**Kick-off: this season's contest robot**

Our school team needs a competition robot. It gathers inflated balls from an indoor carpet, throws them into a raised goal, and climbs a horizontal rung at the end of the match. We build two a year.

**What it must do**
- Drive at 4 m/s or more, and turn on the spot.
- Pick up balls of 241 mm and 270 g at the front while driving, and hold two.
- Throw them into a goal 2.64 m high from up to 5 m, while driving past it. The goal may lie up to 90° to either side of straight ahead.
- Hook a rung of 42 mm whose top is 1,530 mm above the floor. Lift the whole robot clear in under 3 s and stay up with the power cut.
- Then pass its weight to a second hold, so that the first is free.
- Any single lifting hold must take 1,300 N.

**Contest rules**
- Frame perimeter at bumper height: 3,048 mm at most; protrusions up to 6 mm don't count.
- Height: 1,320 mm at the start, 1,676 mm later. Reach beyond the frame: 406 mm.
- Mass: 56.7 kg without battery and bumpers.
- Bumpers: a 127 mm high board with two 63.5 mm foam tubes, wholly below 190 mm, with at least 152 mm on each side of every corner.
- Supply: one 12 V, 18 Ah battery (181 x 77 x 167 mm), a 120 A main breaker, and a panel with 16 breaker channels. Loss of radio must disable every output.

**Use and making**
The robot will be rammed by others of its kind. The battery is changed between matches with the bumpers on. The maker is our school workshop: nobody there welds, and students assemble with hand tools.

**Design reasoning**

**1. What the match asks of the structure**

I plan on 66 kg with battery and bumpers, or 650 N. Two hooks may not catch together, so each is sized for 1,300 N, twice the whole weight.

The rung must be caught near the robot's rear, clear of the shooter, so the robot hangs aslant. I take the centre of mass as 350 mm up, over the middle axle. Partway up, the pull then leans 21° from the masts. That side force bends them more than the weight stretches them.

**2. Sixteen channels decide the drive**

Four steered wheel modules would aim the robot freely, but need eight motors. With four drive motors, every one of the 16 channels is already taken, so four more won't fit.

I choose six 102 mm wheels, skid steered, with omni wheels in front so that it turns easily.
- Two motors a side drive through 12:48 and 24:42, together 7:1. At 900 rpm the wheels give 900/60 x π x 0.102 = 4.8 m/s.
- Rated torque is 10 N·m a side: 20/0.051 = 390 N of push.
- The middle axle is driven directly. The axles stand 45 chain pitches apart (285.75 mm), so a 106-pitch chain closes without a tensioner.

**3. A riveted frame that uses up the perimeter**

The frame is 820 x 700 mm, or 3,040 mm round. Welding is out, so 6061 tubes with 2 mm walls are joined by laser-cut gussets. The base tubes are 50 x 25, the rest 25 x 25. Holes of 5.2 mm take either a 5 mm rivet or an M5 screw. Where a screw would crush a tube, a sleeve goes in along it. The belly pan is a lattice of 1.5 mm sheet, which squares the frame at little mass.

**4. An intake that gives when it is rammed**

A motor could fold the intake, but a ram would go straight into its gears. Two air cylinders of 20 mm bore yield instead. The price is a 1.09 kg compressor.
- Each pushes with 129 N at 4.1 bar, and pulls with 108 because its 8 mm rod takes up area. Pulling together at their shortest lever, 91 mm, they give 2 x 108 x 0.091 = 19.7 N·m. An intake of some 5 kg, 0.2 m ahead of its pivot, needs 10.
- The arm swings 50°. A curved slot in a 10 mm acetal track turns the roller frame as it goes out. A plain roller bears on the slot's walls, and a pinion rolls in its teeth.
- The bumpers leave 378 mm open for the 241 mm ball.

**5. One path for the ball**

Acetal side plates 260 mm apart leave the ball 19 mm. Three wheeled shafts push it up a two-rib ramp. The ribs' noses lift it off the front cross tube, so it can't come to rest there. A kicker with 76 mm wheels reaches through the deck and drives the ball until the flywheel has it. Two sensors watch the two waiting balls.

**6. A turret, because the robot throws while driving past**

A fixed shooter would mean turning the whole robot towards the goal. The turret swings 105° each way at 190°/s.
- The ball rises through its middle, so deck and shooter base have 260 mm openings.
- An acetal ring of 184 teeth runs on six flanged rollers. A 20-tooth pinion turns it with 20 N·m.
- A steel lug meets a post at each end of the swing, and also trips the home switch.
- Cables cross in a chain and a 500 mm service loop on its own shelf.

**7. Flywheel and hood**

Two 102 mm wheels turn at 4,670 rpm, a rim speed of 24.9 m/s. A ball rolling between wheel and hood leaves at half that, about 12.5 m/s before slip. The furthest throw needs about 8.3 m/s. The gap is 266 - 51 = 215 mm, which squeezes the ball by 26.

The hood turns 37° about the flywheel shaft, so the launch angle runs from 70° down to 33°. Its ribs pass between fixed ones, so the ball is backed in every position. The shaft is steel: two 370 g wheels sit at mid-span, and aluminium of the same hexagon is a third as stiff.

**8. Two rigid masts lift the robot**

Telescopes on ropes reach further, but a rope only pulls, and something else must extend them. One 830 mm tube a side is enough: with 630 mm of rise the hook tips reach 1,558 mm, 28 above the rung.
- Mast: 25 x 3 tube in 7075. At 1,300 N the bending is 470 x 0.488 - 1,210 x 0.038 = 183 N·m. At a screw hole that is 183,000/761 = 241 MPa. 6061 yields near 276, 7075 near 500.
- Hook core, 5 mm of 7075, at the upper bolt hole of its 18 mm wide tang: 1,300 x 38/264 + 1,300/64 = 207 MPa. The rung rests on two acetal cheeks, which stand 2 mm proud of the core and are bolted to it. Hung from one hook, the robot also leans 9 to 15° sideways. The mast then sees √(183² + 98²)/0.761 = 273 MPa; the thin core must still be worked out for it.
- Steel rack, module 1.5, 10 wide: 1,300/(10 x 1.5 x 0.32) = 271 MPa at a tooth of its 20-tooth pinion, the weaker of the two. C45 yields near 340; the pinion's steel has no grade in the model, and needs one as strong.
- Lift: 18 N·m on a 15 mm pinion radius gives 1,200 N for 650 N of robot. I estimate 150 N of guide friction a side. Speed is 0.31 m/s.

One cross shaft drives both masts, so they stay level. A spring brake on the motor holds the load without power.

**9. Arms that take over the rung**

With the masts at their lowest, two aluminium claws swing back over the rung. The rung then lies 111 mm behind their pivot. Upright, the robot needs 650 x 0.111 = 72 N·m, against 136 from a 450:1 drive with its own brake. At 1,300 N it is 144, which the brake must hold.

**10. Making two robots a year**

No shaped tool pays at this number, so pieces come from flat sheet, bar and tube.
- Laser-cut aluminium: gussets, deck, brackets, gearbox and shooter plates. Bearing seats are bored afterwards.
- Laser-cut and bent 5052: hood cap, brow, battery cradle, bumper hangers.
- Sawn and drilled: frame tubes, masts, angles, bumper boards.
- Sawn, faced and tapped: shafts, pins, standoffs.
- Routed acetal, polycarbonate and plywood: tracks, arms, feeder, panels, electronics board. Acute inside corners of the side frames and feeder plates are rounded for the cutter.
- Turned acetal: guide, tail and track rollers, mast feet.
- Gear-cut: steel racks and the acetal turret ring.
- Printed: clips, mast shoes and tang fillers.
- Bought: motors, gears, belts, chains, wheels, bearings, air parts, electronics.

**11. Assembly and service**

1. Lay the belly pan and cross tubes; build each drive side on the bench and lower it in.
2. Fit the electronics board, then both climbing brackets on their common shaft.
3. Fit tracks and cylinders, feeder, then intake.
4. Fit deck and turret ring, then the cable chain.
5. Fit guide heads with masts, then the shooter.
6. Hang the bumper halves, each on two studs; fit reservoir, battery and panels.

The battery lifts 82 mm and comes out rearward over the bumper.

**12. Check against the brief**

- Drive speed: met on paper, 4.8 m/s.
- Turning on the spot, and ramming: to be tested.
- Perimeter: met, 3,040 mm; gussets and rivet heads stand out 5 mm, rubber buffers 6.
- Height: met, 1,000 mm at the start, 1,630 with masts raised.
- Reach: met, under 230 mm in front and 210 behind.
- Bumpers: met, 40 to 169 mm above the floor, at least 161 mm along the frame from each corner.
- Supply: met, one 12 V, 18 Ah battery and a 120 A main breaker.
- Channels: met, none spare.
- Loss of radio: to be tested; every driver, the valve and the compressor must stop and both brakes close.
- Battery change with the bumpers on: met, it passes 3 mm above them.
- Aim to 90° each side: met, 105°.
- Throw from 5 m: driving past at 4.8 m/s takes √(8.3² + 4.8²) = 9.6 of the 12.5 m/s and, with the goal at 90°, a lead of 45°. The turret has only 15° left, enough for about 1.3 m/s with this throw; a faster pass needs more swing and a longer service loop. Air drag and slip are still to be worked out, accuracy to be tested.
- Pick-up and two balls: to be tested.
- Lift in 3 s: 563 mm takes 1.8 s at rated speed; to be tested with real guide friction.
- 1,300 N on one hold: the mast passes by hand calculation; the hook core's side load and the pinion's steel are open; the hook's cheeks, the bolted guide head and the claws need a proof load.
- Holding without power, and the change to the second hold: to be tested. The brakes' torques aren't in the model; at 1,300 N they must hold 0.65 N·m on the lift motor and 0.32 on the claws'.
- No welds: met, joints are riveted, screwed, pressed or glued. Hand-tool assembly: to be tested.
- Mass: to be tested. My estimate with wiring is 56.5 kg, only 0.2 under the limit, so the robot is weighed before each event. Mass must come out before release, first the feeder's left stub shaft and mount, which drive nothing. With battery and bumpers it then comes to about 70 kg, 4 above my plan, and a hook's 1,300 N is 1.9 times the weight.

Weak spots: the guide heads stand 46 mm behind the frame at rest, and the lowered claws about 150. A rule against any overhang at the start would also catch the hooks (33 mm) and the intake roller (7 in front): masts and roller would have to move inward, and the claws start raised. All gearing is open to carpet fluff; covers aren't in the model yet and must be added.

design.py (build123d, millimetres) builds the pieces and their assembly, and ends with product, the parts list, where each made piece names the folder of its shop programs. Part 1 of 5:

FILE: design.py
"""A contest robot: six-wheel drive, folding ball intake, turret shooter and rung climber.

x points forward, y to the left, z up. A pair of numbers is a place (x, z) in the side view.
Sizes along y count from the middle outward and hold for both sides.
"""

import math
from collections import defaultdict
from contextlib import contextmanager
from functools import cache

from build123d import *


def polar(centre, radius, angle):
    """The place at a radius and an angle from a centre."""
    return (centre[0] + radius * math.cos(math.radians(angle)), centre[1] + radius * math.sin(math.radians(angle)))


def heading(a, b):
    return math.degrees(math.atan2(b[1] - a[1], b[0] - a[0]))


def around(centre, radius, angles):
    return [polar(centre, radius, angle) for angle in angles]


ORIGIN = (0, 0)

# Standard parts and their holes
HOLE, M3, M4, M5, M3_HOLE, M4_HOLE, M5_HOLE = 5.2, 3, 4, 5, 3.4, 4.5, 5.5  # HOLE takes an M5 screw or an ISO 15977 blind rivet of 5
HEX, HEX_BORE, SHAFT_HOLE, THREAD_DEPTH = 12.7, 12.75, 20, 16  # 1/2 inch hexagon shafts
BEARING_D, BEARING_W, FLANGE_D, FLANGE, RING_D = 28.575, 8, 31, 1.5, 19  # FR8 with hexagon bore, widths
SEAT, PLASTIC_SEAT, SMALL_SEAT, BEARING_HOLE = 28.56, 28.49, 21.99, 32  # press seats of the FR8, in metal and in acetal, and of the F608
SMALL_FLANGE_D = 25  # of the F608; it lies inside the shooter's side plate
SPACER_D, SPACER_BORE, SLEEVE_D, SLEEVE_BORE, TIE_D, TIE_BORE = 18, 15, 12, 9, 10, 6
STANDOFF_D, PIN_D, PIN_HOLE, BREAK = 10, 8, 8.2, 0.4
CRUSH_D, CRUSH_BORE, CRUSH_HOLE, STUD_HOLE, STUD_FLANGE, STUD_L = 10, 6, 10.2, 7, 1, 11  # sleeves and M5 rivet studs in the frame tubes
END_PLAY, LEAD_IN, FLOAT_HOLE = 1, 1.2, 5.8  # of a row of wheels between two bearings; of hexagon bores; for an M5 screw that lets its plate centre
MOTOR_D, MOTOR_L, MOTOR_PCD, MOTOR_PILOT = 60, 81, 50.8, 19  # the 2 inch bolt circle of contest motors
MOTOR_SHAFT, MOTOR_SHAFT_L, MOTOR_FLAT = 8, 35, 3.5
SMALL_D, SMALL_L, SMALL_PCD, SMALL_OUT = 46, 84, 38, 24
LARGE_BOX, LARGE_SHOULDER, LARGE_OUT = (70, 52, 45), 8.5, 64.5
GEAR_W, PULLEY_W, BELT_W, BELT_PITCH, MODULE = 12, 14, 9, 5, 1.5
CHAINS = {"04C": (6.35, 3.3, 2.8, 8, 6, 13), "06B": (9.525, 6.35, 5.2, 13.5, 8.2, 16)}  # pitch, roller, tooth, width, plate, hub
PRINT_PLAY, SMALL_HOLE = 0.3, 4.2
THIN, SHEET, PLATE, THICK, HEAVY, PLASTIC = 2, 3, 4, 5, 6, 10

# Frame
FRAME_X, FRAME_Y, TUBE, BASE_H, WALL, PITCH = 410, 350, 25, 50, 2, 20
BASE_Z, RAIL_Z, DECK_Z, TOWER_L = 26, 176, 476, 780
BASE_TOP, RAIL_TOP, AXLE_Z = BASE_Z + BASE_H, RAIL_Z + TUBE, BASE_Z + BASE_H / 2
END_X, SIDE_Y, INNER_Y = FRAME_X - TUBE / 2, FRAME_Y - TUBE, 235
ROW_LOW, ROW_HIGH, RAIL_MID, DECK_MID = AXLE_Z - 10, AXLE_Z + 10, RAIL_Z + TUBE / 2, DECK_Z - TUBE / 2
UPRIGHT_X, DECK_Y, DECK_REAR = 142.5, 200, -245
DECK_FRONT, DECK_TOP = UPRIGHT_X + TUBE / 2, DECK_Z + SHEET
POST_L, UPRIGHT_L = RAIL_Z - BASE_TOP, DECK_Z - BASE_TOP
LONG_RAIL_L, SHORT_RAIL_L = FRAME_X + DECK_FRONT - TUBE, FRAME_X - DECK_FRONT
TOWER_Y, POST_Y, DECK_RAIL_Y = INNER_Y + TUBE / 2, SIDE_Y + TUBE / 2, DECK_Y + TUBE / 2
ROWS = (ROW_LOW, ROW_HIGH)
PAN_RIVETS = [(x, side * y) for side in (-1, 1) for x in (-END_X, END_X) for y in (140, 180, 260, 300, 340)] + [
    (end * x, side * y) for side in (-1, 1) for end in (-1, 1) for y in (TOWER_Y, POST_Y) for x in (100, 220, 340)]
PAN_T, PAN_LATTICE_X, PAN_CELL, PAN_RIB = 1.5, -149, 156, 14  # a lattice of 3 x 3 crossed cells keeps the frame square
CLEAT, CLEAT_H, CLEAT_X, CLEAT_RIVETS_Y = (50, 40), 44, 360, (280, 300)  # the angles in the base's corners
CORNER_BOLTS = [(end * CLEAT_X, z) for end in (-1, 1) for z in ROWS]
REAR_GUSSET = [(x, z) for x in (-CLEAT_X, -320) for z in ROWS] + [(-END_X, z) for z in (86, 126, 166)] + [(-400, RAIL_MID), (-360, RAIL_MID)]
FRONT_GUSSET = [(x, z) for x in (CLEAT_X, 320) for z in ROWS] + [(END_X, z) for z in (86, 106, 126)]
UPRIGHT_GUSSET = [(UPRIGHT_X, z) for z in (126, 86, 166, 186)] + [(x, z) for x in (120, 160) for z in ROWS] + [(x, RAIL_MID) for x in (100, 120, 172.5)]
FOOT_RIVETS_Z, GUSSET_EDGE = (86, 106, 126), 10
TOWER_FOOT = [(TOWER_Y, z) for z in FOOT_RIVETS_Z] + [(y, z) for y in (220, 260) for z in ROWS]  # y, z
POST_FOOT = [(POST_Y, z) for z in FOOT_RIVETS_Z] + [(y, z) for y in (300, 340) for z in ROWS]  # y, z
TOWER_GUSSET = [(TOWER_Y, z) for z in (426, 446, 486, 506)] + [(y, DECK_MID) for y in (180, 200, 220)]  # y, z
KNEE_GUSSET = [(275, DECK_MID), (315, DECK_MID), (SIDE_Y + TUBE / 2, 446), (SIDE_Y + TUBE / 2, 406)]  # y, z
DECK_GUSSET = [(-END_X, 200), (-END_X, 220), *[(x, DECK_Y + TUBE / 2) for x in (-375, -355, -335)]]  # x, y
NOSE_GUSSET = [(END_X, 180), (END_X, 260), (340, INNER_Y + TUBE / 2), (END_X, 220), (300, INNER_Y + TUBE / 2)]  # x, y
DECK_RIVETS = [(x, side * y) for side in (-1, 1) for x, y in (
    (-215, DECK_Y + TUBE / 2), (-55, DECK_Y + TUBE / 2), (125, DECK_Y + TUBE / 2), (UPRIGHT_X, 170), (UPRIGHT_X, 235), (UPRIGHT_X, 255))]
BEAM_RIVETS = [(UPRIGHT_X, side * y) for side in (-1, 1) for y in (50, 150, 190, 235, 255, 275)]  # x, y
REAR_PANEL_Y, REAR_PANEL_Z, REAR_PANEL_TOP = 140, 430, 580
PANEL_TONGUE = (65, 345)  # half its width, and z; its front carries the main breaker and the battery plug
REAR_PANEL_RIVETS = [(y, DECK_MID) for y in (-120, -40, 40, 120)]
SIDE_PANEL = [(-322, 258), (126, 266), (126, 474), (-312, 474)]
PANEL_FRONT, PANEL_REAR = [(62, 352), (96, 342)], [(-262, 462), (-208, 462)]
PANEL_GAP = TUBE - SHEET

# Drive
WHEEL_D, WHEEL_W, WHEEL_HUB = 102, 25, 35
DRIVE_SPROCKET = 16
WHEELBASE = 45 * CHAINS["04C"][0]
AXLES = {"rear": (-WHEELBASE, AXLE_Z), "middle": (0, AXLE_Z), "front": (WHEELBASE, AXLE_Z)}
DRIVE_PINION, DRIVE_WHEEL, FINAL_PINION, FINAL_WHEEL = 12, 48, 24, 42
LAYSHAFT = polar(AXLES["middle"], MODULE * (FINAL_PINION + FINAL_WHEEL) / 2, 90)
DRIVE_ANGLES = (46, 134)
DRIVE_MOTORS = around(LAYSHAFT, MODULE * (DRIVE_PINION + DRIVE_WHEEL) / 2, DRIVE_ANGLES)
GEARBOX_GAP, GEARBOX_POSTS = 34, [(-40, ROW_HIGH), (40, ROW_HIGH), (0, 166)]

# Bumpers
BUMPER_Z, BUMPER_H, PLY, FOAM_D, CLOTH, BUMPER_R = 41, 127, 18, 63.5, 1, 18
BUMPER_GAP, BUMPER_OPEN, FOAM_BORE, WOOD_PILOT, PILOT_DEPTH = 6, 189, 20, 3, 28
BUMPER_X, BUMPER_Y = FRAME_X + BUMPER_GAP, FRAME_Y + BUMPER_GAP
BUMPER_T = 2 * CLOTH + PLY + FOAM_D
BOARD_L, RETURN_L = 2 * (BUMPER_X + CLOTH + PLY), BUMPER_Y - BUMPER_OPEN
REAR_L = BUMPER_Y - 2  # the two halves meet behind the battery
SIDE_FOAM_L, RETURN_FOAM_L, REAR_FOAM_L = 2 * (BUMPER_X + BUMPER_T - BUMPER_R), RETURN_L + PLY, REAR_L + PLY
PAD_D, PADS = 20, [(-END_X, 136), (UPRIGHT_X, 136), (END_X, 136), (-200, AXLE_Z + 2), (200, AXLE_Z + 2)]
END_PAD_Z, MIDDLE_PAD_Y = 156, 50
HANGERS_X, HANGER_W, HANGER_SCREWS_Z, CORNER_SCREWS_Z = (-120, 192.5), 30, (115, 145), (70, 140)
HANGER_Z = RAIL_TOP + STUD_FLANGE

# Intake
ARM_PIVOT, KNEE, ARM_PIN, TOP_BEARING, CROSS_ROD = (323, 112), (312, 315), (290, 228), (376, 425), (400, 341)
ARM_TIE = polar(KNEE, 43, 115)
ROLLER, ROLLER_MOTOR = polar(KNEE, 120, -51), polar(KNEE, 143.7, -86)
ARM_Y, ARM_GAP, SIDE_FRAME_Y, TRACK_Y = 237, 40, 300, SIDE_Y - PLASTIC
TRACK_CENTRE, TRACK_R, TRACK_IN, TRACK_OUT, TRACK_START, TRACK_END = (522, 528), 300, 263, 340, 205.5, 240.5
TRACK_MODULE, TRACK_PINION = 3, 10
TRACK_TEETH = TRACK_PINION + 2 * TRACK_R // TRACK_MODULE
TRACK_ROLLER_D, TRACK_PLAY, TRACK_FACE = 39, 0.4, 5  # the roller keeps the pinion's tips 1.5 off the slot's smooth wall
CARRIAGE, CARRIAGE_D, CARRIAGE_T, PEG_D = polar(TRACK_CENTRE, TRACK_R, TRACK_START), 70, 8, 12
PEGS = [polar(TRACK_CENTRE, TRACK_OUT + PEG_D / 2 + 0.2, TRACK_START - 2.5), polar(TRACK_CENTRE, TRACK_IN - PEG_D / 2 - 0.2, TRACK_START + 2)]
TRACK_BOLTS, TRACK_RIVETS = [(UPRIGHT_X, 306), (UPRIGHT_X, 386)], [(352.5, RAIL_MID), (372.5, RAIL_MID), (END_X, 166)]
PIVOT_RIVETS = [(240, ROW_LOW), (240, ROW_HIGH), (320, ROW_LOW)]
KNEE_SCREWS = around(KNEE, 20.5, (0, 180))
CYLINDER_L, CYLINDER_ANGLE, STROKE, CYLINDER_Y = 235, -25, 100, 277
CYLINDER_PIVOT = polar(ARM_PIN, -CYLINDER_L, CYLINDER_ANGLE)
CYLINDER_PORTS, CYLINDER_NECK, ARM_SWING = (19, 163), TRACK_Y - CYLINDER_Y + 8.5, 50
ROLLER_D, ROLLER_W, OMNI_Y, MECANUM_Y, ROLLER_ROD_D = 60, 32, 40, (112, 184, 255.5), 14
SMALL_PULLEY, PULLEY, FLY_PULLEY, LARGE_PULLEY = 12, 18, 24, 36

# Feeder
FEEDER_Y, FEEDER_GAP, FEED_WHEEL_D, FEED_WHEEL_W, FEED_PINION, FEED_GEAR = 130, 40, 57, 15, 20, 30
FEED_LOW = (256, 283)
FEED_MID = polar(FEED_LOW, 100, 133)
FEED_TOP, KICKER = polar(FEED_MID, 75, 140), (-118, 450)
KICK_WHEEL_D, KICK_NOTCH = 76, (-152, 40)  # its wheels reach up through the deck, and drive the ball until the flywheel has it
FEED_ANGLE, FEED_CENTRES = 92, MODULE * (FEED_PINION + FEED_GEAR) / 2
FEED_MOTOR, KICK_MOTOR = polar(FEED_LOW, FEED_CENTRES, FEED_ANGLE), polar(KICKER, -FEED_CENTRES, FEED_ANGLE)
STUB_SCREWS = around(FEED_MOTOR, 20.5, (FEED_ANGLE - 90, FEED_ANGLE, FEED_ANGLE + 90))
MOUNT_EARS = [(42, 100), (50, 220)]  # radius and angle from the motor
FEEDER_FEET, FEEDER_HEADS = [(200, ROW_HIGH), (-80, ROW_HIGH)], [(105, DECK_MID), (-175, DECK_MID)]
RAMP_Y, RAMP_TIES = 55, [(97, 76), (-21, 205), (-131, 365)]
TRAY_X, TRAY_Z, TRAY_W, TRAY_H, TRAY_Y0, TRAY_Y1 = 237, 403, 30, 20, -215, 265
DRAG_W, DRAG_H, DRAG_R, DRAG_BEND_Y, DRAG_RETURN, DRAG_SLOPE = 24, 18, 62, -112, 170, 14
ANCHOR_LIFT, ANCHOR_BOLTS = 30, [(TRAY_X + 20, y) for y in (46, 62)]  # x, y; the chain's end bracket
SHELF_Z, SHELF_X, SHELF_Y, SHELF_RIVETS = DECK_Z - TUBE, (DECK_FRONT + 2, 268), (34, 292), [(173, y) for y in (80, 165, 250)]
LOOP_Y, LOOP_Z, LOOP_R = 258, 466, 28  # the far turn of the turret's service loop
P_CLIP, P_CLIP_D, P_CLIP_W, P_CLIP_FOOT = (151, 50), 26, 14, 22  # x, y

# Turret and shooter
TURRET, TURRET_BORE, TURRET_SWING = (-10, 0), 260, 105  # x, y
RING_MODULE, RING_TEETH, RING_PINION, RING_BORE, RING_T, RING_Z = 2, 184, 20, 312, 8, 483
RING_PLAY, RING_SETTING = 0.4, 1.5
RING_BOLTS = around(TURRET, 169, (38, 142, 218, 322))
RING_ROLLER_D, RING_ROLLER_H = 22, 15
RING_ROLLERS = around(TURRET, (RING_BORE - RING_ROLLER_D) / 2 - 0.1, range(30, 360, 60))
TURRET_MOTOR = polar(TURRET, RING_MODULE * (RING_TEETH + RING_PINION) / 2, 180)
STOP_R, STOP_D, STOP_H, LUG_H, LUG_ANGLE, HOME_AT = 205, 14, 19, 8, 42, 15  # the turret's one lug meets two posts, and trips the home switch
TURRET_LUG, STOP_ANGLE = polar(TURRET, STOP_R, LUG_ANGLE), TURRET_SWING + 2 * math.degrees(math.asin(STOP_D / 2 / STOP_R))
STOP_POSTS = around(TURRET, STOP_R, (LUG_ANGLE - STOP_ANGLE, LUG_ANGLE + STOP_ANGLE))
SHOOTER_Z, SHOOTER_Y, SHOOTER_REAR, SHOOTER_FRONT = 500, 146, -160, 166
ANGLE, ANGLE_X0, ANGLE_X1, ANGLE_RIVETS_X = 20, -130, 50, (-90, 40)
ANGLE_BOLTS = [(x, SHOOTER_Z + PLATE + 12) for x in (-112, 22)]
FLYWHEEL, FLYWHEEL_D, FLYWHEEL_W = (25, 712), 102, 51
FLY_MOTOR, MOTOR_PLATE_Y = polar(FLYWHEEL, 100, -31), 121
MOTOR_POSTS = around(FLY_MOTOR, 43, (35, -35, -125))
SIDE_R, SIDE_TOP, RIB_IN, RIB_OUT, TIE_R = 284, 167, 266, 282, 274
FIXED_RIB, FIXED_TIES, FIXED_RIBS = (SIDE_TOP, 227.5), around(FLYWHEEL, TIE_R, (211, 225)), 4
HOOD_RIB, HOOD_TIES, HOOD_RIBS = (160, 207), around(FLYWHEEL, TIE_R, (162.2, 165.3)), 5
HOOD_Y, HOOD_MODULE, HOOD_TEETH, HOOD_PINION, HOOD_ANGLE, HOOD_SWING = 141, 2, 63, 15, 3, 37
RIB_GAP = (2 * HOOD_Y - HOOD_RIBS * SHEET) / (HOOD_RIBS + 1)
TAIL_R, TAIL_ANGLE, TAIL_D, TAIL_EAR = 291, 208, 12, 22  # a bar behind the fixed ribs carries the hood ribs' lower ends
TAIL_ROLLER_D, TAIL_ROOT, TAIL_GROOVE, TAIL_BORE, TAIL_ROLLER_W = 25, 17, 4, 12.2, RIB_GAP - 0.5
TAIL, HOOD_STOP = polar(FLYWHEEL, TAIL_R, TAIL_ANGLE), TAIL_ANGLE - HOOD_SWING - math.degrees(math.asin(TAIL_ROOT / 2 / TAIL_R))
CORNER_SCREW = polar(FLYWHEEL, SIDE_R - 8, SIDE_TOP + 1.6)
HOOD_MOTOR = polar(FLYWHEEL, HOOD_MODULE * (HOOD_TEETH + HOOD_PINION) / 2, HOOD_ANGLE)
COVER_R, COVER_GAP, COVER_POSTS, HUB_D, HUB_T = 52, 8, around(FLYWHEEL, 54, (150, 205, 333)), 60, 8
HUB_SCREWS = around(FLYWHEEL, 22.5, (45, 135, 225, 315))
BROW, BROW_ANGLE, BROW_W, BROW_LEG = (112, 757), -35, 38, 20
BROW_HOLES = [(along, 13) for along in (9, 29)]  # along the brow, and under its top
BROW_RIVETS = [polar(polar(BROW, along, BROW_ANGLE), depth, BROW_ANGLE - 90) for along, depth in BROW_HOLES]

# Climber
MAST_Y, MAST_D, MAST_WALL, MAST_Z, MAST_L = 165, 25, 3, 70, 830
MAST_DROP, MAST_STROKE = 8, 630  # raised, the hooks' tips pass 28 over the 1530 rung
RACK_W, RACK_H, RACK_Z, RACK_L, RACK_PINION, RACK_PLAY, RACK_THREAD = 10, 14, 100, 730, 20, 0.2, 7.5
LIFT_SHAFT = (-END_X, 786)
MAST_X = LIFT_SHAFT[0] + MODULE * RACK_PINION / 2 + RACK_H - MODULE + MAST_D / 2
RACK_SCREWS_Z, ACCESS_HOLE = range(112, 830, 177), 8
FOOT_D, FOOT_H, SPIGOT_D, SPIGOT_L = 45, 33, MAST_D - 2 * MAST_WALL - 0.3, 54
HOOK, HOOK_IN, HOOK_OUT, HOOK_BASE = (MAST_X - 38, 952), 23, 48, 890  # for a 42 mm rung
HOOK_RAMP = 30  # how far the ramp under a hook stands behind the mast's axis
HOOK_BOLTS, TANG_BOLTS = around(HOOK, 35.5, (25, 98, 160)), [(MAST_X, 868), (MAST_X, 886)]
HEAD_GAP, HEAD_Z, HEAD_TOP = 40, MAST_Z + MAST_STROKE, 886
GUIDE_D, GUIDE_W, GUIDE_BORE, GUIDE_OFFSET, GUIDE_WAIST, GUIDE_GROOVE, GUIDE_NECK = 25, HEAD_GAP - 0.6, PIN_HOLE, 21, MAST_D / 2 + 0.1, 9, 12
GUIDES = [(MAST_X + GUIDE_OFFSET, z) for z in range(716, 870, 38)]
HEAD_SPACERS = [(MAST_X + 30, z) for z in (773, 811)]
SHOES_Z, SHOE_H = (736, 836), 36
HEAD_BOLTS = [(-END_X, z + step * PITCH / 2) for z in SHOES_Z for step in (-1, 1)]
CLAW_PIVOT, CLAW_SHAFT, CLAW_SWING, CLAW_Y = (-285, 686), (-285, 426), 120, 291
CLAW_MODULE, CLAW_PINION, CLAW_GEAR, SMALL_SPROCKET, LIFT_SPROCKET, CLAW_SPROCKET = 2, 30, 54, 12, 18, 30
CLIMB_MOTOR = polar(CLAW_SHAFT, CLAW_MODULE * (CLAW_PINION + CLAW_GEAR) / 2, -43)  # the lift chain closes with 110 pitches
TENSIONER_D, TENSIONER_W, TENSIONER_ALONG, TENSIONER_TRAVEL = 25, 20, 110, 20  # on the lift chain's slack run
CLAW_SCREWS, DISC_D, DISC_SCREWS = around(CLAW_PIVOT, 19, (45, 135, 225, 315)), 84, around(CLAW_PIVOT, 28, (0, 90, 180, 270))
BRACKET_Y, BRACKET_REAR, BRACKET_FRONT = 262, -320, [(-140, RAIL_Z), (-140, 215), (-196, 470), (-243, 715)]
BRACKET_GAP = SIDE_Y - THICK - BRACKET_Y - THICK
BRACKET_POSTS, BRACKET_RIVETS = [(-300, 235), (-180, 235), (-226, 490), (-238, 545)], [(x, RAIL_MID) for x in (-300, -240, -160)]
WEB_FOOT, WEB_ANGLE, WEB_L, WEB_TABS, TAB_L = (-204, 474), 101, 240, (30, 200), 16
BRACKET_HOLES = [(-290, 529), *[polar(WEB_FOOT, along, WEB_ANGLE + 1) for along in (110, 147, 184)]]
BRACE_BOLTS = [(-431, 752), (-376, 668)]
TANK, TANK_D, TANK_Z, TANK_L, TANK_CLIPS_Z = (-383, -299), 62, 232, 290, (246, 506)  # x, y

BOARD_T, BOARD_FRONT = 12, -100
BOARD_TOP = BASE_TOP + BOARD_T
BOARD_LEDGE = (15, 10)  # what a unit's ends and sides rest on, round the window under it
BOARD_RIVETS = [(x, side * y) for side in (-1, 1) for x, y in ((-END_X, 220), (-140, INNER_Y + TUBE / 2))]
BATTERY, BATTERY_X = (77, 181, 167), -364
CRADLE_H, CRADLE_L, STRAP_W, STRAP_T = 60, 210, 25, 1.5
CRADLE_FEET = [(BATTERY_X + x, side * (BATTERY[1] / 2 + 6)) for x in (-22, 22) for side in (-1, 1)]
STRAP_SLOT = (2, STRAP_W + 0.6)
STRAP_SLOTS = [side * (BATTERY[1] + STRAP_T) / 2 for side in (-1, 1)]
STRAP_H = BOARD_T + THIN + BATTERY[2]
LUG, LUG_T, PILOT = 7, 3, 2.5
UNITS = {  # length, width, height
    "Distribution panel": (180, 121, 40), "Controller": (146, 143, 35), "Pneumatics module": (72, 57, 20), "Main breaker": (62, 48, 35), "Battery plug": (81, 37, 16),
    "Compressor": (150, 54, 115), "Valve block": (70, 40, 46), "Motor driver": (60, 35, 25), "Radio": (95, 70, 25),
    "Signal lamp": (36, 36, 50), "Camera": (36, 28, 40), "Ball sensor": (24, 16, 9), "Home switch": (20, 14, 11),
    "Network switch": (90, 50, 24), "Voltage regulator": (60, 35, 20), "Claw encoder": (36, 36, 14)}
FUSED_COLUMNS = (1, 2, 3, 4)  # the distribution panel's middle row: fused outlets for small loads, between its 16 breaker channels
BOARD_UNITS = [("Distribution panel", -207, 0, 0), ("Controller", -190, 145, 0),
               ("Compressor", -195, -205, 0), ("Pneumatics module", -160, -110, 0), ("Valve block", -262, -110, 0),
               ("Network switch", -302, 150, 90), ("Voltage regulator", -255, 239, 0),
               ("Home switch", -393, MAST_Y, 90)]  # x, y, turn; the home switch sees the left rack's lower end
OUTLET, OUTLET_THREAD, OUTLET_DEPTH, BLOCK_H = (50, 0), 10, 8, 38  # the compressor's M10x1 port, and the block in it
EXHAUSTS = [(x, -UNITS["Valve block"][1] / 2, 12) for x in (-10, 10)]  # the valve's two M5 exhaust ports, in its right flank
EXHAUST_DEPTH, THROTTLE_D, THROTTLE_L, THROTTLE_THREAD = 7, 8, 20, 5
PAN_UNITS = [("Motor driver", 130, -195, 0), ("Motor driver", 130, -150, 0), ("Motor driver", 130, 195, 0)]
PANEL_BACK_UNITS = [("Radio", -45, 530, 0)]  # -y, z, turn
PANEL_UNITS = [("Signal lamp", -50, 520, 90), ("Main breaker", 0, 420, 0), ("Battery plug", 0, 368, 0)]  # y, z, turn
PCB, PCB_RADIUS, PCB_AT, PCB_LIFT = (70, 44, 1.6), 2, (-305, -188), 5  # the sensor board lies across the robot
PCB_HOLES = [(x, y) for x in (-31, 31) for y in (-18, 18)]
PCB_SCREWS = [(PCB_AT[0] - y, PCB_AT[1] + x) for x, y in PCB_HOLES]
PCB_PLUGS = {"supply": (-18, -15), "controller": (14, -15), "low ball": (-17, 15), "high ball": (0, 15), "home": (17, 15)}
DECK_UNITS = [("Home switch", *polar(TURRET, STOP_R, LUG_ANGLE + HOME_AT), LUG_ANGLE + HOME_AT + 90)]  # the lug passes 2 above it, the shooter base 10
TURRET_UNITS = [("Motor driver", 143, -14, 90), ("Camera", 148, -86, 90)]
CAMERA_TILT = 35


# ---------------------------------------------------------------- sketching

def about(datum):
    """A sketch plane on which the side view's places hold, for a piece whose origin is the datum."""
    return Plane(origin=(-datum[0], -datum[1], 0))


def outline(corners, radius=3, mode=Mode.ADD):
    """A polygon with rounded corners; a corner may carry its own radius as a third number."""
    points, ends, edges = [Vector(*corner[:2]) for corner in corners], [], []
    for k, point in enumerate(points):
        r = corners[k][2] if len(corners[k]) > 2 else radius
        back, on = (points[k - 1] - point).normalized(), (points[(k + 1) % len(points)] - point).normalized()
        half = math.radians(back.get_angle(on)) / 2
        start, end = (point + way * (r / math.tan(half)) for way in (back, on))
        ends.append((start, end))
        if r:
            edges.append(Edge.make_three_point_arc(start, point + (back + on).normalized() * (r / math.sin(half) - r), end))
    edges += [Edge.make_line(ends[k - 1][1], ends[k][0]) for k in range(len(ends))]
    add(Face(Wire(edges)), mode=mode)


def window(corners, radius=4):
    outline(corners, radius, Mode.SUBTRACT)


def ease_notches(sketch, radius=2):
    """Rounds the acute inside corners of a plate, for the router's cutter."""
    face, notches = sketch.sketch_local.face(), []
    for vertex in face.vertices():
        at = Vector(vertex)
        ways = [edge % 0 if (edge @ 0 - at).length < 0.01 else -(edge % 1) for edge in face.edges() if edge.distance_to(at) < 0.01]
        if len(ways) == 2 and ways[0].get_angle(ways[1]) < 85 and not face.is_inside(at + (ways[0] + ways[1]) * 0.05):
            notches.append(vertex)
    fillet(notches, radius)


def discs(centres, diameter, mode=Mode.ADD):
    with Locations(*centres):
        Circle(diameter / 2, mode=mode)


def holes(centres, diameter=HOLE):
    discs(centres, diameter, Mode.SUBTRACT)


def bars(centres, width, mode=Mode.ADD):
    """Round-ended bars from each centre to the next."""
    for a, b in zip(centres, centres[1:]):
        with Locations(((a[0] + b[0]) / 2, (a[1] + b[1]) / 2)):
            SlotCenterToCenter(math.dist(a, b), width, rotation=heading(a, b), mode=mode)


def sector(centre, inner, outer, start, end, web=0, radius=0, mode=Mode.ADD):
    """Part of a ring; its straight ends stand half a web inside the two angles."""
    def arc(r):
        lost = math.degrees(math.asin(web / 2 / r))
        return around(centre, r, (start + lost, (start + end) / 2, end - lost))
    low, high = arc(inner), arc(outer)
    face = Face(Wire([Edge.make_line(low[0], high[0]), Edge.make_three_point_arc(*high),
                      Edge.make_line(high[2], low[2]), Edge.make_three_point_arc(*low[::-1])]))
    add(face.fillet_2d(radius, face.vertices()) if radius else face, mode=mode)


def ring_windows(centre, inner, outer, spokes, web, radius=2.5):
    for start, end in zip(spokes, spokes[1:]):
        sector(centre, inner, outer, start, end, web, radius, Mode.SUBTRACT)


def hexagon(flats, centre=ORIGIN, turn=0, mode=Mode.ADD):
    with Locations(centre):
        RegularPolygon(flats / 2, 6, major_radius=False, rotation=turn, mode=mode)


def motor_screws(centre, turn, circle=MOTOR_PCD):
    return around(centre, circle / 2, (turn, turn + 180))


def gear_face(module, teeth, centre=ORIGIN, turn=0, backlash=0.15):
    """An involute gear with a tooth at the angle turn."""
    pitch = module * teeth / 2
    base, root, tip = pitch * math.cos(math.radians(20)), pitch - 1.25 * module, pitch + module

    def half(r):
        def involute(at):
            pressure = math.acos(min(base / at, 1))
            return math.tan(pressure) - pressure
        return math.degrees((math.pi * module / 2 - backlash) / (2 * pitch) + involute(pitch) - involute(r))

    foot, edges = max(base, root), []
    for k in range(teeth):
        mid = turn + 360 * k / teeth
        for way in (-1, 1):
            flank = [polar(centre, r, mid + way * half(r)) for r in (foot, (2 * foot + tip) / 3, tip)]
            edges.append(Edge.make_three_point_arc(*flank) if teeth < 80 else Edge.make_line(flank[0], flank[2]))
            if foot > root:
                edges.append(Edge.make_line(polar(centre, root, mid + way * half(foot)), flank[0]))
        edges.append(Edge.make_line(*around(centre, tip, (mid - half(tip), mid + half(tip)))))
        edges.append(Edge.make_line(*around(centre, root, (mid + half(foot), mid + 360 / teeth - half(foot)))))
    return Face(Wire(edges))


def loop_face(first, second, length):
    """The outline round two wheels, of the radii first and second, a length apart on x."""
    lean = 90 - math.degrees(math.asin((first - second) / length))
    a, b = around(ORIGIN, first, (lean, 180, -lean)), around((length, 0), second, (-lean, 0, lean))
    return Face(Wire([Edge.make_three_point_arc(*a), Edge.make_line(a[2], b[0]), Edge.make_three_point_arc(*b), Edge.make_line(b[2], a[0])]))


def turned(profile, mode=Mode.ADD):
    """Revolves (radius, z) corners about z."""
    with BuildSketch(Plane.XZ) as section:
        outline(profile, 0)
    revolve(section.sketch, Axis.Z, mode=mode)


def rod(diameter, start, end, at=ORIGIN, mode=Mode.ADD):
    with Locations((*at, (start + end) / 2)):
        Cylinder(diameter / 2, abs(end - start), mode=mode)


def block(x, y, z, mode=Mode.ADD):
    """A box between pairs of limits."""
    with Locations((sum(x) / 2, sum(y) / 2, sum(z) / 2)):
        Box(*(abs(b - a) for a, b in (x, y, z)), mode=mode)


def hex_prism(flats, start, end, mode=Mode.ADD):
    with BuildSketch(Plane.XY.offset(start)) as section:
        hexagon(flats)
    extrude(section.sketch, end - start, mode=mode)


def hex_bore(start, end):
    """A hexagon bore with a lead-in at each end."""
    mouth, throat = HEX_BORE / 2 + LEAD_IN, HEX_BORE / 2 - BREAK
    hex_prism(HEX_BORE, start, end, Mode.SUBTRACT)
    turned([(0, start), (mouth, start), (throat, start + mouth - throat), (throat, end - mouth + throat), (mouth, end), (0, end)], Mode.SUBTRACT)


def bore(width, on_motor):
    """The bore of a wheel: the hexagon, or a motor's shaft, whose flat drives it while retaining compound keeps it on."""
    if not on_motor:
        return hex_bore(0, width)
    with BuildSketch() as section:
        Circle(MOTOR_SHAFT / 2)
        with Locations((MOTOR_FLAT + 1.02, 0)):
            Rectangle(2, MOTOR_SHAFT, mode=Mode.SUBTRACT)
    extrude(section.sketch, width, mode=Mode.SUBTRACT)


def stations(length, pitch=PITCH):
    """Evenly spaced places about a tube's middle."""
    count = int((length - 16) // pitch) + 1
    return [(k - (count - 1) / 2) * pitch for k in range(count)]


def box_tube(length, height, top_holes, side_holes, sleeves=(), studs=()):
    """Rectangular tube along x, drilled through both walls: top_holes and studs are x, side_holes (x, z, diameter).

    At each (x, z) of sleeves the +y wall is opened for a crush sleeve, which goes in along its screw.
    """
    Box(length, TUBE, height)
    Box(length, TUBE - 2 * WALL, height - 2 * WALL, mode=Mode.SUBTRACT)
    with Locations(*[(x, 0, 0) for x in top_holes]):
        Cylinder(HOLE / 2, height, mode=Mode.SUBTRACT)
    for x in studs:
        rod(STUD_HOLE, -height / 2, height / 2, (x, 0), Mode.SUBTRACT)
    for diameter in {d for _, _, d in side_holes}:
        with Locations(*[(x, 0, z) for x, z, d in side_holes if d == diameter]):
            Cylinder(diameter / 2, TUBE, rotation=(90, 0, 0), mode=Mode.SUBTRACT)
    if sleeves:
        with Locations(*[(x, TUBE / 2, z) for x, z in sleeves]):
            Cylinder(CRUSH_HOLE / 2, TUBE, rotation=(90, 0, 0), mode=Mode.SUBTRACT)


def channel_section(span, leg):
    """Thin sheet bent to a U with an inside radius of one thickness: its back on y = 0, its legs toward -y."""
    outer, inner = span / 2, span / 2 - THIN
    outline([(-outer, -leg), (-outer, 0, 2 * THIN), (outer, 0, 2 * THIN), (outer, -leg),
             (inner, -leg), (inner, -THIN, THIN), (-inner, -THIN, THIN), (-inner, -leg)], 0)


def lugs(unit, x=0, y=0, turn=0):
    """Where an electric unit's two screws stand."""
    return around((x, y), UNITS[unit][0] / 2 + LUG / 2 + 1, (turn, turn + 180))


def terminal_columns(unit):
    count = UNITS[unit][0] // PITCH
    return [(k - (count - 1) / 2) * PITCH for k in range(count)]


def mount_ears(motor, turn=0):
    return [polar(motor, radius, angle + turn) for radius, angle in MOUNT_EARS]


# ---------------------------------------------------------------- frame

@cache
def make_cross_tube():
    length = 2 * FRAME_Y
    with BuildPart() as tube:
        box_tube(length, BASE_H, stations(length, 2 * PITCH), [(x, z - AXLE_Z, HOLE) for x in stations(length) for z in (ROW_LOW, ROW_HIGH)])
    return tube.part


@cache
def make_drive_rail():
    length, seats = 2 * (FRAME_X - TUBE), [x for x, _ in AXLES.values()]
    rows = [(x, z - AXLE_Z, HOLE) for x in stations(length, 2 * PITCH) for z in (ROW_LOW, ROW_HIGH) if all(abs(x - seat) > 22 for seat in seats)]
    sleeves = {(end * x, z - AXLE_Z) for x, z in GEARBOX_POSTS[:2] + FEEDER_FEET + CORNER_BOLTS for end in (-1, 1)}  # alike from either end
    with BuildPart() as tube:
        box_tube(length, BASE_H, stations(length - 2 * PITCH - 10, 2 * PITCH), rows + [(x, 0, SEAT) for x in seats], sleeves)
    return tube.part


@cache
def make_frame_tube(length, sleeves=(), studs=()):
    with BuildPart() as tube:
        box_tube(length, TUBE, stations(length), [(x, 0, HOLE) for x in stations(length)], [(x, 0) for x in sleeves], studs)
    return tube.part


LONG_RAIL_X, FRONT_RAIL_X, DECK_RAIL_X = LONG_RAIL_L / 2 - FRAME_X, FRAME_X - SHORT_RAIL_L / 2, DECK_FRONT - LONG_RAIL_L / 2


def make_long_rail():
    return make_frame_tube(LONG_RAIL_L, studs=(HANGERS_X[0] - LONG_RAIL_X,))


def make_front_rail():
    return make_frame_tube(SHORT_RAIL_L, studs=(HANGERS_X[1] - FRONT_RAIL_X,))


def make_deck_rail():
    return make_frame_tube(LONG_RAIL_L, tuple(x - DECK_RAIL_X for x, _ in FEEDER_HEADS))


def make_upright():
    return make_frame_tube(UPRIGHT_L, tuple(z - BASE_TOP - UPRIGHT_L / 2 for _, z in TRACK_BOLTS))


@cache
def make_tower_post():
    middle = BASE_TOP + TOWER_L / 2
    shaft, sleeves = LIFT_SHAFT[1] - middle, [(z - middle, 0) for z in (*TANK_CLIPS_Z, *[z for _, z in HEAD_BOLTS])]
    with BuildPart() as tube:
        box_tube(TOWER_L, TUBE, [x for x in stations(TOWER_L) if x != shaft], [(x, 0, 16 if x == shaft else HOLE) for x in stations(TOWER_L)], sleeves)
    return tube.part


@cache
def make_deck_beam():
    with BuildPart() as tube:
        box_tube(2 * DECK_Y, TUBE, [y for _, y in DECK_RIVETS + BEAM_RIVETS if abs(y) < DECK_Y], [])
    return tube.part


@cache
def make_beam_strap():
    """Runs under the deck's beam and its two short tubes, and makes one cross member of them; its tab carries the loop shelf."""
    back, front, half = DECK_FRONT - TUBE, SHELF_RIVETS[0][0] + GUSSET_EDGE, BEAM_RIVETS[-1][1] + GUSSET_EDGE
    start, end = SHELF_RIVETS[0][1] - GUSSET_EDGE, SHELF_RIVETS[-1][1] + GUSSET_EDGE
    with BuildPart() as strap:
        with BuildSketch(about((UPRIGHT_X, 0))):
            outline([(back, -half), (DECK_FRONT, -half), (DECK_FRONT, start), (front, start), (front, end), (DECK_FRONT, end), (DECK_FRONT, half), (back, half)])
            holes(BEAM_RIVETS + SHELF_RIVETS)
        extrude(amount=THIN)
    return strap.part


CLEAT_HOLES = (SIDE_Y - SHEET, FRAME_X - TUBE - CLEAT_X)  # its heel's y, and the bolts' distance from it


@cache
def make_corner_cleat():
    """Angle in an outer corner of the base: its long leg is riveted to the cross tube, its short one bolted to the rail."""
    with BuildPart() as cleat:
        block((0, CLEAT[0]), (0, SHEET), (-CLEAT_H / 2, CLEAT_H / 2))
        block((0, SHEET), (0, CLEAT[1]), (-CLEAT_H / 2, CLEAT_H / 2))
        with Locations(*[(CLEAT_HOLES[0] - y, 0, z - AXLE_Z) for y in CLEAT_RIVETS_Y for z in ROWS]):
            Cylinder(HOLE / 2, 2 * SHEET, rotation=(90, 0, 0), mode=Mode.SUBTRACT)
        with Locations(*[(0, CLEAT_HOLES[1], z - AXLE_Z) for z in ROWS]):
            Cylinder(M5_HOLE / 2, 2 * SHEET, rotation=(0, 90, 0), mode=Mode.SUBTRACT)
    return cleat.part


@cache
def make_foot_gusset(tower):
    """Stands a tower, or a corner post, on the cross tube."""
    rivets = TOWER_FOOT if tower else POST_FOOT
    y, top, low = rivets[0][0], FOOT_RIVETS_Z[-1] + GUSSET_EDGE, ROW_LOW - GUSSET_EDGE
    inner, outer = rivets[3][0] - GUSSET_EDGE, rivets[-1][0] + GUSSET_EDGE
    with BuildPart() as gusset:
        with BuildSketch(about(rivets[0])):
            outline([(inner, low), (outer, low), (outer, BASE_TOP), (y + GUSSET_EDGE, top), (y - GUSSET_EDGE, top), (inner, BASE_TOP)])
            holes(rivets)
        extrude(amount=SHEET)
    return gusset.part


@cache
def make_tower_gusset():
    """Hangs the deck's cross rail on a tower."""
    low, high, end = TOWER_GUSSET[0][1] - GUSSET_EDGE, TOWER_GUSSET[3][1] + GUSSET_EDGE, TOWER_GUSSET[4][0] - GUSSET_EDGE
    with BuildPart() as gusset:
        with BuildSketch(about(TOWER_GUSSET[0])):
            outline([(end, DECK_Z - TUBE), (INNER_Y, low), (INNER_Y + TUBE, low), (INNER_Y + TUBE, high), (INNER_Y, high), (end, DECK_Z)])
            holes(TOWER_GUSSET)
        extrude(amount=SHEET)
    return gusset.part


@cache
def make_belly_pan():
    wells_apart, well_l, well_w = INNER_Y + TUBE + SIDE_Y, WHEEL_D + 6, SIDE_Y - INNER_Y - TUBE - 2
    with BuildSketch() as openings:  # the drive's final gears reach down through two of them
        Rectangle(3 * PAN_CELL, 3 * PAN_CELL)
        with GridLocations(PAN_CELL, 0, 5, 1):
            for turn in (-45, 45):
                Rectangle(5 * PAN_CELL, PAN_RIB, rotation=turn, mode=Mode.SUBTRACT)
        fillet(openings.vertices(), 5)
    with BuildPart() as pan:
        with BuildSketch():
            RectangleRounded(2 * FRAME_X, 2 * FRAME_Y, 3)
            with GridLocations(WHEELBASE, wells_apart, 3, 2):
                RectangleRounded(well_l, well_w, 6, mode=Mode.SUBTRACT)
            with GridLocations(WHEELBASE, wells_apart, 2, 2):
                RectangleRounded(WHEELBASE - well_l - 2 * PAN_RIB, well_w, 6, mode=Mode.SUBTRACT)
            window([(205, -225), (380, -225), (380, 225), (205, 225)], 15)
            window([(100, -115), (190, -115), (190, 115), (100, 115)], 15)
            with Locations((PAN_LATTICE_X, 0)):
                add(openings.sketch, mode=Mode.SUBTRACT)
            holes(PAN_RIVETS)
            holes([at for unit in PAN_UNITS for at in lugs(*unit)], M3_HOLE)
        extrude(amount=PAN_T)
    return pan.part


@cache
def make_rear_gusset():
    with BuildPart() as gusset:
        with BuildSketch(about(REAR_GUSSET[0])):
            outline([(-383, 30), (-310, 30), (-310, 74), (-372, 125, 20), (-372, 160, 10), (-350, 178), (-350, 199), (-409, 199), (-409, 78), (-383, 78)])
            holes(REAR_GUSSET)
        extrude(amount=SHEET)
    return gusset.part


@cache
def make_front_gusset():
    with BuildPart() as gusset:
        with BuildSketch(about(ARM_PIVOT)):
            outline([(310, 30), (383, 30), (383, 78), (409, 78), (409, 138), (310, 126, 10)])
            window([(338, 80), (368, 80), (380, 118), (345, 114)], 6)
            holes([*FRONT_GUSSET, ARM_PIVOT])
        extrude(amount=SHEET)
    return gusset.part


@cache
def make_upright_gusset():
    with BuildPart() as gusset:
        with BuildSketch(about(UPRIGHT_GUSSET[0])):
            outline([(108, 30), (172, 30), (172, 74), (165, 95, 10), (165, 160, 10), (184, 178), (184, 199), (90, 199), (90, 178), (120, 160, 10), (120, 95, 10), (108, 74)])
            holes(UPRIGHT_GUSSET)
        extrude(amount=SHEET)
    return gusset.part


@cache
def make_knee_gusset():
    with BuildPart() as gusset:
        with BuildSketch(about(KNEE_GUSSET[0])):
            outline([(265, 475), (265, 452), (327, 396), (346, 396), (346, 475)])
            holes(KNEE_GUSSET)
        extrude(amount=SHEET)
    return gusset.part


@cache
def make_deck_gusset():
    with BuildPart() as gusset:
        with BuildSketch(about(DECK_GUSSET[0])):
            outline([(-408, 191), (-380, 191), (-325, 202), (-325, 224), (-408, 230)])
            holes(DECK_GUSSET)
        extrude(amount=SHEET)
    return gusset.part


@cache
def make_nose_gusset():
    with BuildPart() as gusset:
        with BuildSketch(about(NOSE_GUSSET[0])):
            outline([(408, 168), (408, 270), (385, 270), (289, 258), (289, 237), (330, 237), (386, 168)])
            window([(358, 226), (383, 197), (383, 240)], 4)
            holes(NOSE_GUSSET)
        extrude(amount=SHEET)
    return gusset.part


@cache
def make_deck():
    half, wing = DECK_Y + TUBE, 268
    with BuildPart() as deck:
        with BuildSketch(about(TURRET)):
            outline([(DECK_REAR, -half), (110, -half, 10), (130, -wing), (DECK_FRONT, -wing), (DECK_FRONT, wing), (130, wing), (110, half, 10), (DECK_REAR, half)], 5)
            holes([TURRET], TURRET_BORE)
            window([(x, side * KICK_NOTCH[1]) for x, side in ((KICK_NOTCH[0], -1), (KICKER[0], -1), (KICKER[0], 1), (KICK_NOTCH[0], 1))])
            for side in (-1, 1):
                window([(-228, side * 195), (-228, side * 112), (-152, side * 118), (-85, side * 195)], 10)
            window([(84, -195), (122, -195), (122, -115), (72, -164)], 8)
            holes(DECK_RIVETS + STOP_POSTS)
            holes(RING_BOLTS, ACCESS_HOLE)  # a key reaches the ring's screws from below
            for at in RING_ROLLERS:  # the two beside the pinion fix the mesh; the others are set in slots
                if at[0] < TURRET[0] - RING_BORE / 4:
                    holes([at])
                else:
                    bars([polar(at, way * RING_SETTING, heading(TURRET, at)) for way in (-1, 1)], HOLE, Mode.SUBTRACT)
            holes([TURRET_MOTOR], SHAFT_HOLE)
            holes([at for unit in DECK_UNITS for at in lugs(*unit)], M3_HOLE)
            holes(motor_screws(TURRET_MOTOR, 90, SMALL_PCD), M4_HOLE)
        extrude(amount=SHEET)
    return deck.part


@cache
def make_rear_panel():
    half, (tongue, low) = REAR_PANEL_Y, PANEL_TONGUE
    with BuildPart() as panel:
        with BuildSketch(about((0, REAR_PANEL_Z))):
            outline([(-half, REAR_PANEL_Z), (-tongue, REAR_PANEL_Z), (-tongue, low), (tongue, low), (tongue, REAR_PANEL_Z), (half, REAR_PANEL_Z), (half, REAR_PANEL_TOP), (-half, REAR_PANEL_TOP)], 6)
            holes(REAR_PANEL_RIVETS)
            holes([at for unit in PANEL_BACK_UNITS for at in lugs(*unit)] + [(-y, z) for unit in PANEL_UNITS for y, z in lugs(*unit)], M3_HOLE)
        extrude(amount=PLATE)
    return panel.part


@cache
def make_side_panel():
    with BuildPart() as panel:
        with BuildSketch(about(SIDE_PANEL[0])):
            outline(SIDE_PANEL, 6)
            holes([CLAW_SHAFT, CLIMB_MOTOR], 26)
            for shaft in (CLAW_SHAFT, CLIMB_MOTOR):
                bars(around(shaft, 18, (70, 250)), 10, Mode.SUBTRACT)
            holes([(-178, 394)], 11)
            holes(PANEL_FRONT + PANEL_REAR)
        extrude(amount=SHEET)
    return panel.part

@cache
def make_panel_clip():
    """Plugs the upright's top, where one rivet holds it, and keeps the side panel's upper corner."""
    plug, hollow = TUBE / 2 - WALL - PRINT_PLAY, TUBE / 2 - WALL - SHEET
    with BuildPart() as clip:
        with BuildSketch():
            outline([(-62, -TUBE / 2 - 3), (TUBE / 2, -TUBE / 2 - 3), (TUBE / 2, TUBE / 2), (-25, TUBE / 2), (-62, -3)], 4)
            holes([(-30, -1)], 11)
        extrude(amount=8)
        block((-plug, plug), (-plug, plug), (-PITCH, 0))
        block((-hollow, hollow), (-hollow, hollow), (-PITCH, 0), Mode.SUBTRACT)
        with Locations((0, -plug, -PITCH / 2)):
            Cylinder(HOLE / 2, 2 * SHEET, rotation=(90, 0, 0), mode=Mode.SUBTRACT)
        block((-58, -20), (-TUBE / 2 - 3, -TUBE / 2 - 0.3), (-8, 0))
    return clip.part


# ---------------------------------------------------------------- shafts, pins and spacers

@cache
def make_hex_shaft(length):
    with BuildPart() as shaft:
        hex_prism(HEX, 0, length)
        r = HEX / 2 - BREAK
        turned([(0, 0), (r, 0), (r + 2, 2), (r + 2, length - 2), (r, length), (0, length)], Mode.INTERSECT)
        rod(M5, 0, THREAD_DEPTH, mode=Mode.SUBTRACT)
        rod(M5, length - THREAD_DEPTH, length, mode=Mode.SUBTRACT)
    return shaft.part


def tapped_bar(diameter, length):
    """Round bar with chamfered ends, tapped M5 from both; a short one is tapped through."""
    r = diameter / 2
    turned([(0, 0), (r - BREAK, 0), (r, BREAK), (r, length - BREAK), (r - BREAK, length), (0, length)])
    depth = THREAD_DEPTH if length > 44 else length / 2
    rod(M5, 0, depth, mode=Mode.SUBTRACT)
    rod(M5, length - depth, length, mode=Mode.SUBTRACT)


@cache
def make_standoff(length):
    with BuildPart() as standoff:
        tapped_bar(STANDOFF_D, length)
    return standoff.part


@cache
def make_pin(length):
    with BuildPart() as pin:
        tapped_bar(PIN_D, length)
    return pin.part


@cache
def make_cylinder_pin():
    """Spans from the feeder to the track; the cylinder's eye runs against its shoulder."""
    length, large, small = TRACK_Y - FEEDER_Y - PLASTIC, SLEEVE_D / 2, PIN_D / 2
    shoulder = length - CYLINDER_NECK
    with BuildPart() as pin:
        turned([(0, 0), (large - BREAK, 0), (large, BREAK), (large, shoulder), (small, shoulder), (small, length - BREAK), (small - BREAK, length), (0, length)])
        rod(M5, 0, THREAD_DEPTH, mode=Mode.SUBTRACT)
        rod(M5, length - THREAD_DEPTH, length, mode=Mode.SUBTRACT)
    return pin.part


@cache
def make_peg():
    with BuildPart() as peg:
        tapped_bar(PEG_D, PLASTIC + 1)
    return peg.part


@cache
def make_cross_rod():
    with BuildPart() as bar:
        tapped_bar(ROLLER_ROD_D, 2 * SIDE_FRAME_Y)
    return bar.part


@cache
def make_tail_bar():
    with BuildPart() as bar:
        tapped_bar(TAIL_D, 2 * HOOD_Y)
    return bar.part


@cache
def make_turret_stop(length):
    with BuildPart() as stop:
        tapped_bar(STOP_D, length)
    return stop.part


@cache
def make_tensioner():
    with BuildPart() as puck:
        tapped_bar(TENSIONER_D, TENSIONER_W)
    return puck.part


@cache
def make_crush_sleeve():
    with BuildPart() as sleeve:
        rod(CRUSH_D, 0, TUBE - WALL)
        rod(CRUSH_BORE, 0, TUBE - WALL, mode=Mode.SUBTRACT)
    return sleeve.part


@cache
def make_spacer(length):
    with BuildPart() as spacer:
        rod(SPACER_D, 0, length)
        rod(SPACER_BORE, 0, length, mode=Mode.SUBTRACT)
    return spacer.part


@cache
def make_sleeve(length):
    with BuildPart() as sleeve:
        rod(SLEEVE_D, 0, length)
        rod(SLEEVE_BORE, 0, length, mode=Mode.SUBTRACT)
    return sleeve.part


@cache
def make_tie_tube(length):
    with BuildPart() as tube:
        rod(TIE_D, 0, length)
        rod(TIE_BORE, 0, length, mode=Mode.SUBTRACT)
    return tube.part


# ---------------------------------------------------------------- drive

def gearbox_outline():
    outline([(-52, 30), (52, 30), (52, 85), (66, 125, 30), (55, 177, 20), (-55, 177, 20), (-66, 125, 30), (-52, 85)], 6)
    holes([LAYSHAFT], SEAT)
    holes([AXLES["middle"]], SHAFT_HOLE + 2)
    holes(GEARBOX_POSTS)


@cache
def make_gearbox_plate():
    with BuildPart() as plate:
        with BuildSketch(about(LAYSHAFT)):
            gearbox_outline()
            holes(DRIVE_MOTORS, 36)
        extrude(amount=HEAVY)
    return plate.part


@cache
def make_gearbox_motor_plate():
    with BuildPart() as plate:
        with BuildSketch(about(LAYSHAFT)):
            gearbox_outline()
            holes(DRIVE_MOTORS, MOTOR_PILOT + 0.3)
            holes([at for motor, angle in zip(DRIVE_MOTORS, DRIVE_ANGLES) for at in motor_screws(motor, angle + 90)])
        extrude(amount=HEAVY)
    return plate.part


# ---------------------------------------------------------------- bumpers

HANGER_SCREWS = [(x, z - BUMPER_Z - BUMPER_H / 2) for x in HANGERS_X for z in HANGER_SCREWS_Z]
CORNER_SCREWS = [(end * (BOARD_L - PLY) / 2, z - BUMPER_Z - BUMPER_H / 2) for end in (-1, 1) for z in CORNER_SCREWS_Z]


@cache
def make_bumper_board():
    with BuildPart() as board:
        with BuildSketch():
            Rectangle(BOARD_L, BUMPER_H)
            holes(HANGER_SCREWS, WOOD_PILOT)
            holes(CORNER_SCREWS, SMALL_HOLE)
        extrude(amount=PLY)
    return board.part


@cache
def make_return_board(length):
    with BuildPart() as board:
        block((0, length), (-BUMPER_H / 2, BUMPER_H / 2), (0, PLY))
        with Locations(*[(0, z, PLY / 2) for _, z in CORNER_SCREWS[:2]]):
            Cylinder(WOOD_PILOT / 2, 2 * PILOT_DEPTH, rotation=(0, 90, 0), mode=Mode.SUBTRACT)
    return board.part


@cache
def make_foam(length):
    with BuildPart() as foam:
        rod(FOAM_D, 0, length)
        rod(FOAM_BORE, 0, length, mode=Mode.SUBTRACT)
    return foam.part


def bumper_plan(inset, side):
    """One side's bumper from above: its back lies on y = 0, and its two returns point to -y."""
    def half(end):
        inner, outer, tip = BUMPER_X + inset, BUMPER_X + BUMPER_T - inset, inset - (RETURN_L if end == side else REAR_L)
        return [(end * inner, inset, 8 + inset), (end * inner, tip), (end * outer, tip), (end * outer, BUMPER_T - inset)]
    outline(half(1) + half(-1)[::-1], 0)


def bumper_pad(inset, side):
    """The upholstered shape, standing on z = 0."""
    with BuildPart() as pad:
        with BuildSketch():
            bumper_plan(inset, side)
        extrude(amount=BUMPER_H + 2 * CLOTH - inset)
        top = pad.edges().group_by(Axis.Z)[-1]
        fillet([top.sort_by(Axis.X)[0], top.sort_by(Axis.X)[-1], top.sort_by(Axis.Y)[-1]], BUMPER_R - inset)
    return pad.part


@cache
def make_bumper_cover(side):
    outer, inner, seam = bumper_pad(0, side), bumper_pad(CLOTH, side), BUMPER_T - BUMPER_R
    with BuildPart() as cover:
        add(outer)
        with BuildSketch(Plane.XY.offset(BUMPER_H + 2 * CLOTH)):  # the folded mitres
            for end in (-1, 1):
                bars([(end * (BUMPER_X + along), along) for along in (3, seam - 3)], 3)
        extrude(amount=0.3)
        add(inner, mode=Mode.SUBTRACT)
    return cover.part


@cache
def make_bottom_cloth(side):
    with BuildPart() as cloth:
        with BuildSketch():
            bumper_plan(CLOTH, side)
        extrude(amount=CLOTH)
    return cloth.part


HANGER_TOP, HANGER_LEG = TUBE + BUMPER_GAP, HANGER_Z + THIN - HANGER_SCREWS_Z[0] + 12


@cache
def make_bumper_hanger():
    """An angle whose top lies on a stud of the side rail; its origin is the stud hole's underside, its leg toward +y."""
    back = HANGER_TOP - TUBE / 2
    with BuildPart() as hanger:
        with BuildSketch(Plane.YZ):
            outline([(-TUBE / 2, 0), (back - THIN, 0, THIN), (back - THIN, THIN - HANGER_LEG), (back, THIN - HANGER_LEG), (back, THIN, 2 * THIN), (-TUBE / 2, THIN)], 0)
        extrude(amount=HANGER_W / 2, both=True)
        rod(M5_HOLE, 0, THIN, mode=Mode.SUBTRACT)
        with Locations(*[(0, back, z - HANGER_Z) for z in HANGER_SCREWS_Z]):
            Cylinder(M4_HOLE / 2, 2 * THIN, rotation=(90, 0, 0), mode=Mode.SUBTRACT)
    return hanger.part


# ---------------------------------------------------------------- intake

@cache
def make_track(side):
    """The fixed cheek of the intake: a curved slot with a rack along its lower side; on the inner face, over the whole length, the rack gives way to the roller."""
    pitch_r, tip, reach = TRACK_MODULE * TRACK_TEETH / 2, TRACK_MODULE * (TRACK_PINION + 2) / 2, (TRACK_ROLLER_D + TRACK_PLAY) / 2
    ends = around(TRACK_CENTRE, TRACK_R, (TRACK_START, TRACK_END))
    crest, root, step = pitch_r - 0.7 * TRACK_MODULE, TRACK_R + tip + 0.5, 360 / TRACK_TEETH
    gap = [math.degrees((math.pi * TRACK_MODULE / 4 + 0.45 + (pitch_r - r) * math.tan(math.radians(20))) / pitch_r) for r in (crest - 1, root)]
    with BuildPart() as track:
        with BuildSketch(about(CARRIAGE)):
            sector(TRACK_CENTRE, TRACK_IN, TRACK_OUT, 198, 244.5)
            outline([(130, 290), (168, 290), (168, 368, 8), (199, 408, 0), (250, 418, 0), (288, 412, 3), (288, 458, 12), (215, 458, 14), (160, 398, 10), (130, 398)])
            outline([(135, 294), (135, 366), (50, 366, 12), (50, 322, 12)], 0)
            outline([(409, 152), (409, 288, 8), (385, 288, 0), (360, 232, 0), (374, 222, 10), (370, 206, 8), (341, 204), (341, 177), (384, 177), (384, 152)])
            sector(TRACK_CENTRE, TRACK_R - reach, crest, TRACK_START, TRACK_END, mode=Mode.SUBTRACT)
            holes(ends, 2 * reach)
            sector(TRACK_CENTRE, crest, root + 2, TRACK_START - 4, TRACK_END + 3)
            for k in range(-1, int((TRACK_END - TRACK_START) / step) + 2):
                mid = TRACK_START + k * step
                window([polar(TRACK_CENTRE, r, mid + way * half) for r, half, way in (
                    (crest - 1, gap[0], -1), (root, gap[1], -1), (root, gap[1], 1), (crest - 1, gap[0], 1))], 0)
            holes([*TRACK_BOLTS, *TRACK_RIVETS, *PANEL_FRONT, CYLINDER_PIVOT])
        extrude(amount=PLASTIC)
        with BuildSketch(about(CARRIAGE).offset(TRACK_FACE)):
            sector(TRACK_CENTRE, TRACK_R - reach, TRACK_R + reach, TRACK_START, TRACK_END + 1.5)
            discs([ends[0], polar(TRACK_CENTRE, TRACK_R, TRACK_END + 1.5)], 2 * reach)
        extrude(amount=PLASTIC, mode=Mode.SUBTRACT)
        if side < 0:
            mirror(about=Plane.XZ, mode=Mode.REPLACE)
    return track.part


TRACK_ROLLER_Y = SIDE_FRAME_Y + PLASTIC + TRACK_PLAY / 2
TRACK_ROLLER_W = SIDE_Y - TRACK_FACE - TRACK_PLAY / 2 - TRACK_ROLLER_Y


@cache
def make_track_roller():
    with BuildPart() as roller:
        rod(TRACK_ROLLER_D, 0, TRACK_ROLLER_W)
        rod(PIN_HOLE, 0, TRACK_ROLLER_W, mode=Mode.SUBTRACT)
    return roller.part


@cache
def make_track_pinion():
    with BuildPart() as pinion:
        with BuildSketch():
            add(gear_face(TRACK_MODULE, TRACK_PINION, backlash=0.4))
            holes([ORIGIN], PIN_HOLE)
        extrude(amount=TRACK_FACE)
    return pinion.part


@cache
def make_carriage():
    with BuildPart() as carriage:
        with BuildSketch(about(CARRIAGE)):
            discs([CARRIAGE], CARRIAGE_D)
            bars([PEGS[0], CARRIAGE, PEGS[1]], 22)
            holes([CARRIAGE, *PEGS])
        extrude(amount=CARRIAGE_T)
    return carriage.part


@cache
def make_side_frame():
    ear, fork = (372, 461), (326, 350)
    with BuildPart() as frame:
        with BuildSketch(about(KNEE)) as shape:
            discs([CARRIAGE], 50)
            discs([KNEE], 58)
            discs([TOP_BEARING], 54)
            discs([ROLLER], 44)
            discs([CROSS_ROD], 27)
            bars([CARRIAGE, TOP_BEARING], 27)
            bars([CARRIAGE, KNEE, ROLLER], 30)
            bars([TOP_BEARING, fork, KNEE], 16)
            bars([(386, 420), CROSS_ROD, (400, 228)], 14)
            bars([(318, 327), CROSS_ROD], 13)
            bars([TOP_BEARING, ear], 20)
            ease_notches(shape)
            holes([KNEE, ROLLER, TOP_BEARING], PLASTIC_SEAT)
            holes([CARRIAGE], PIN_HOLE)
            holes([CROSS_ROD, ear])
            holes(SPARE_SCREWS, M5)
        extrude(amount=PLASTIC)
    return frame.part


SPARE_SCREWS = [*around(TOP_BEARING, 20, (145, 325)), *around(KNEE, 19.5, (35, 215)), (351, 387.5)]  # like the top bearings, they carry nothing
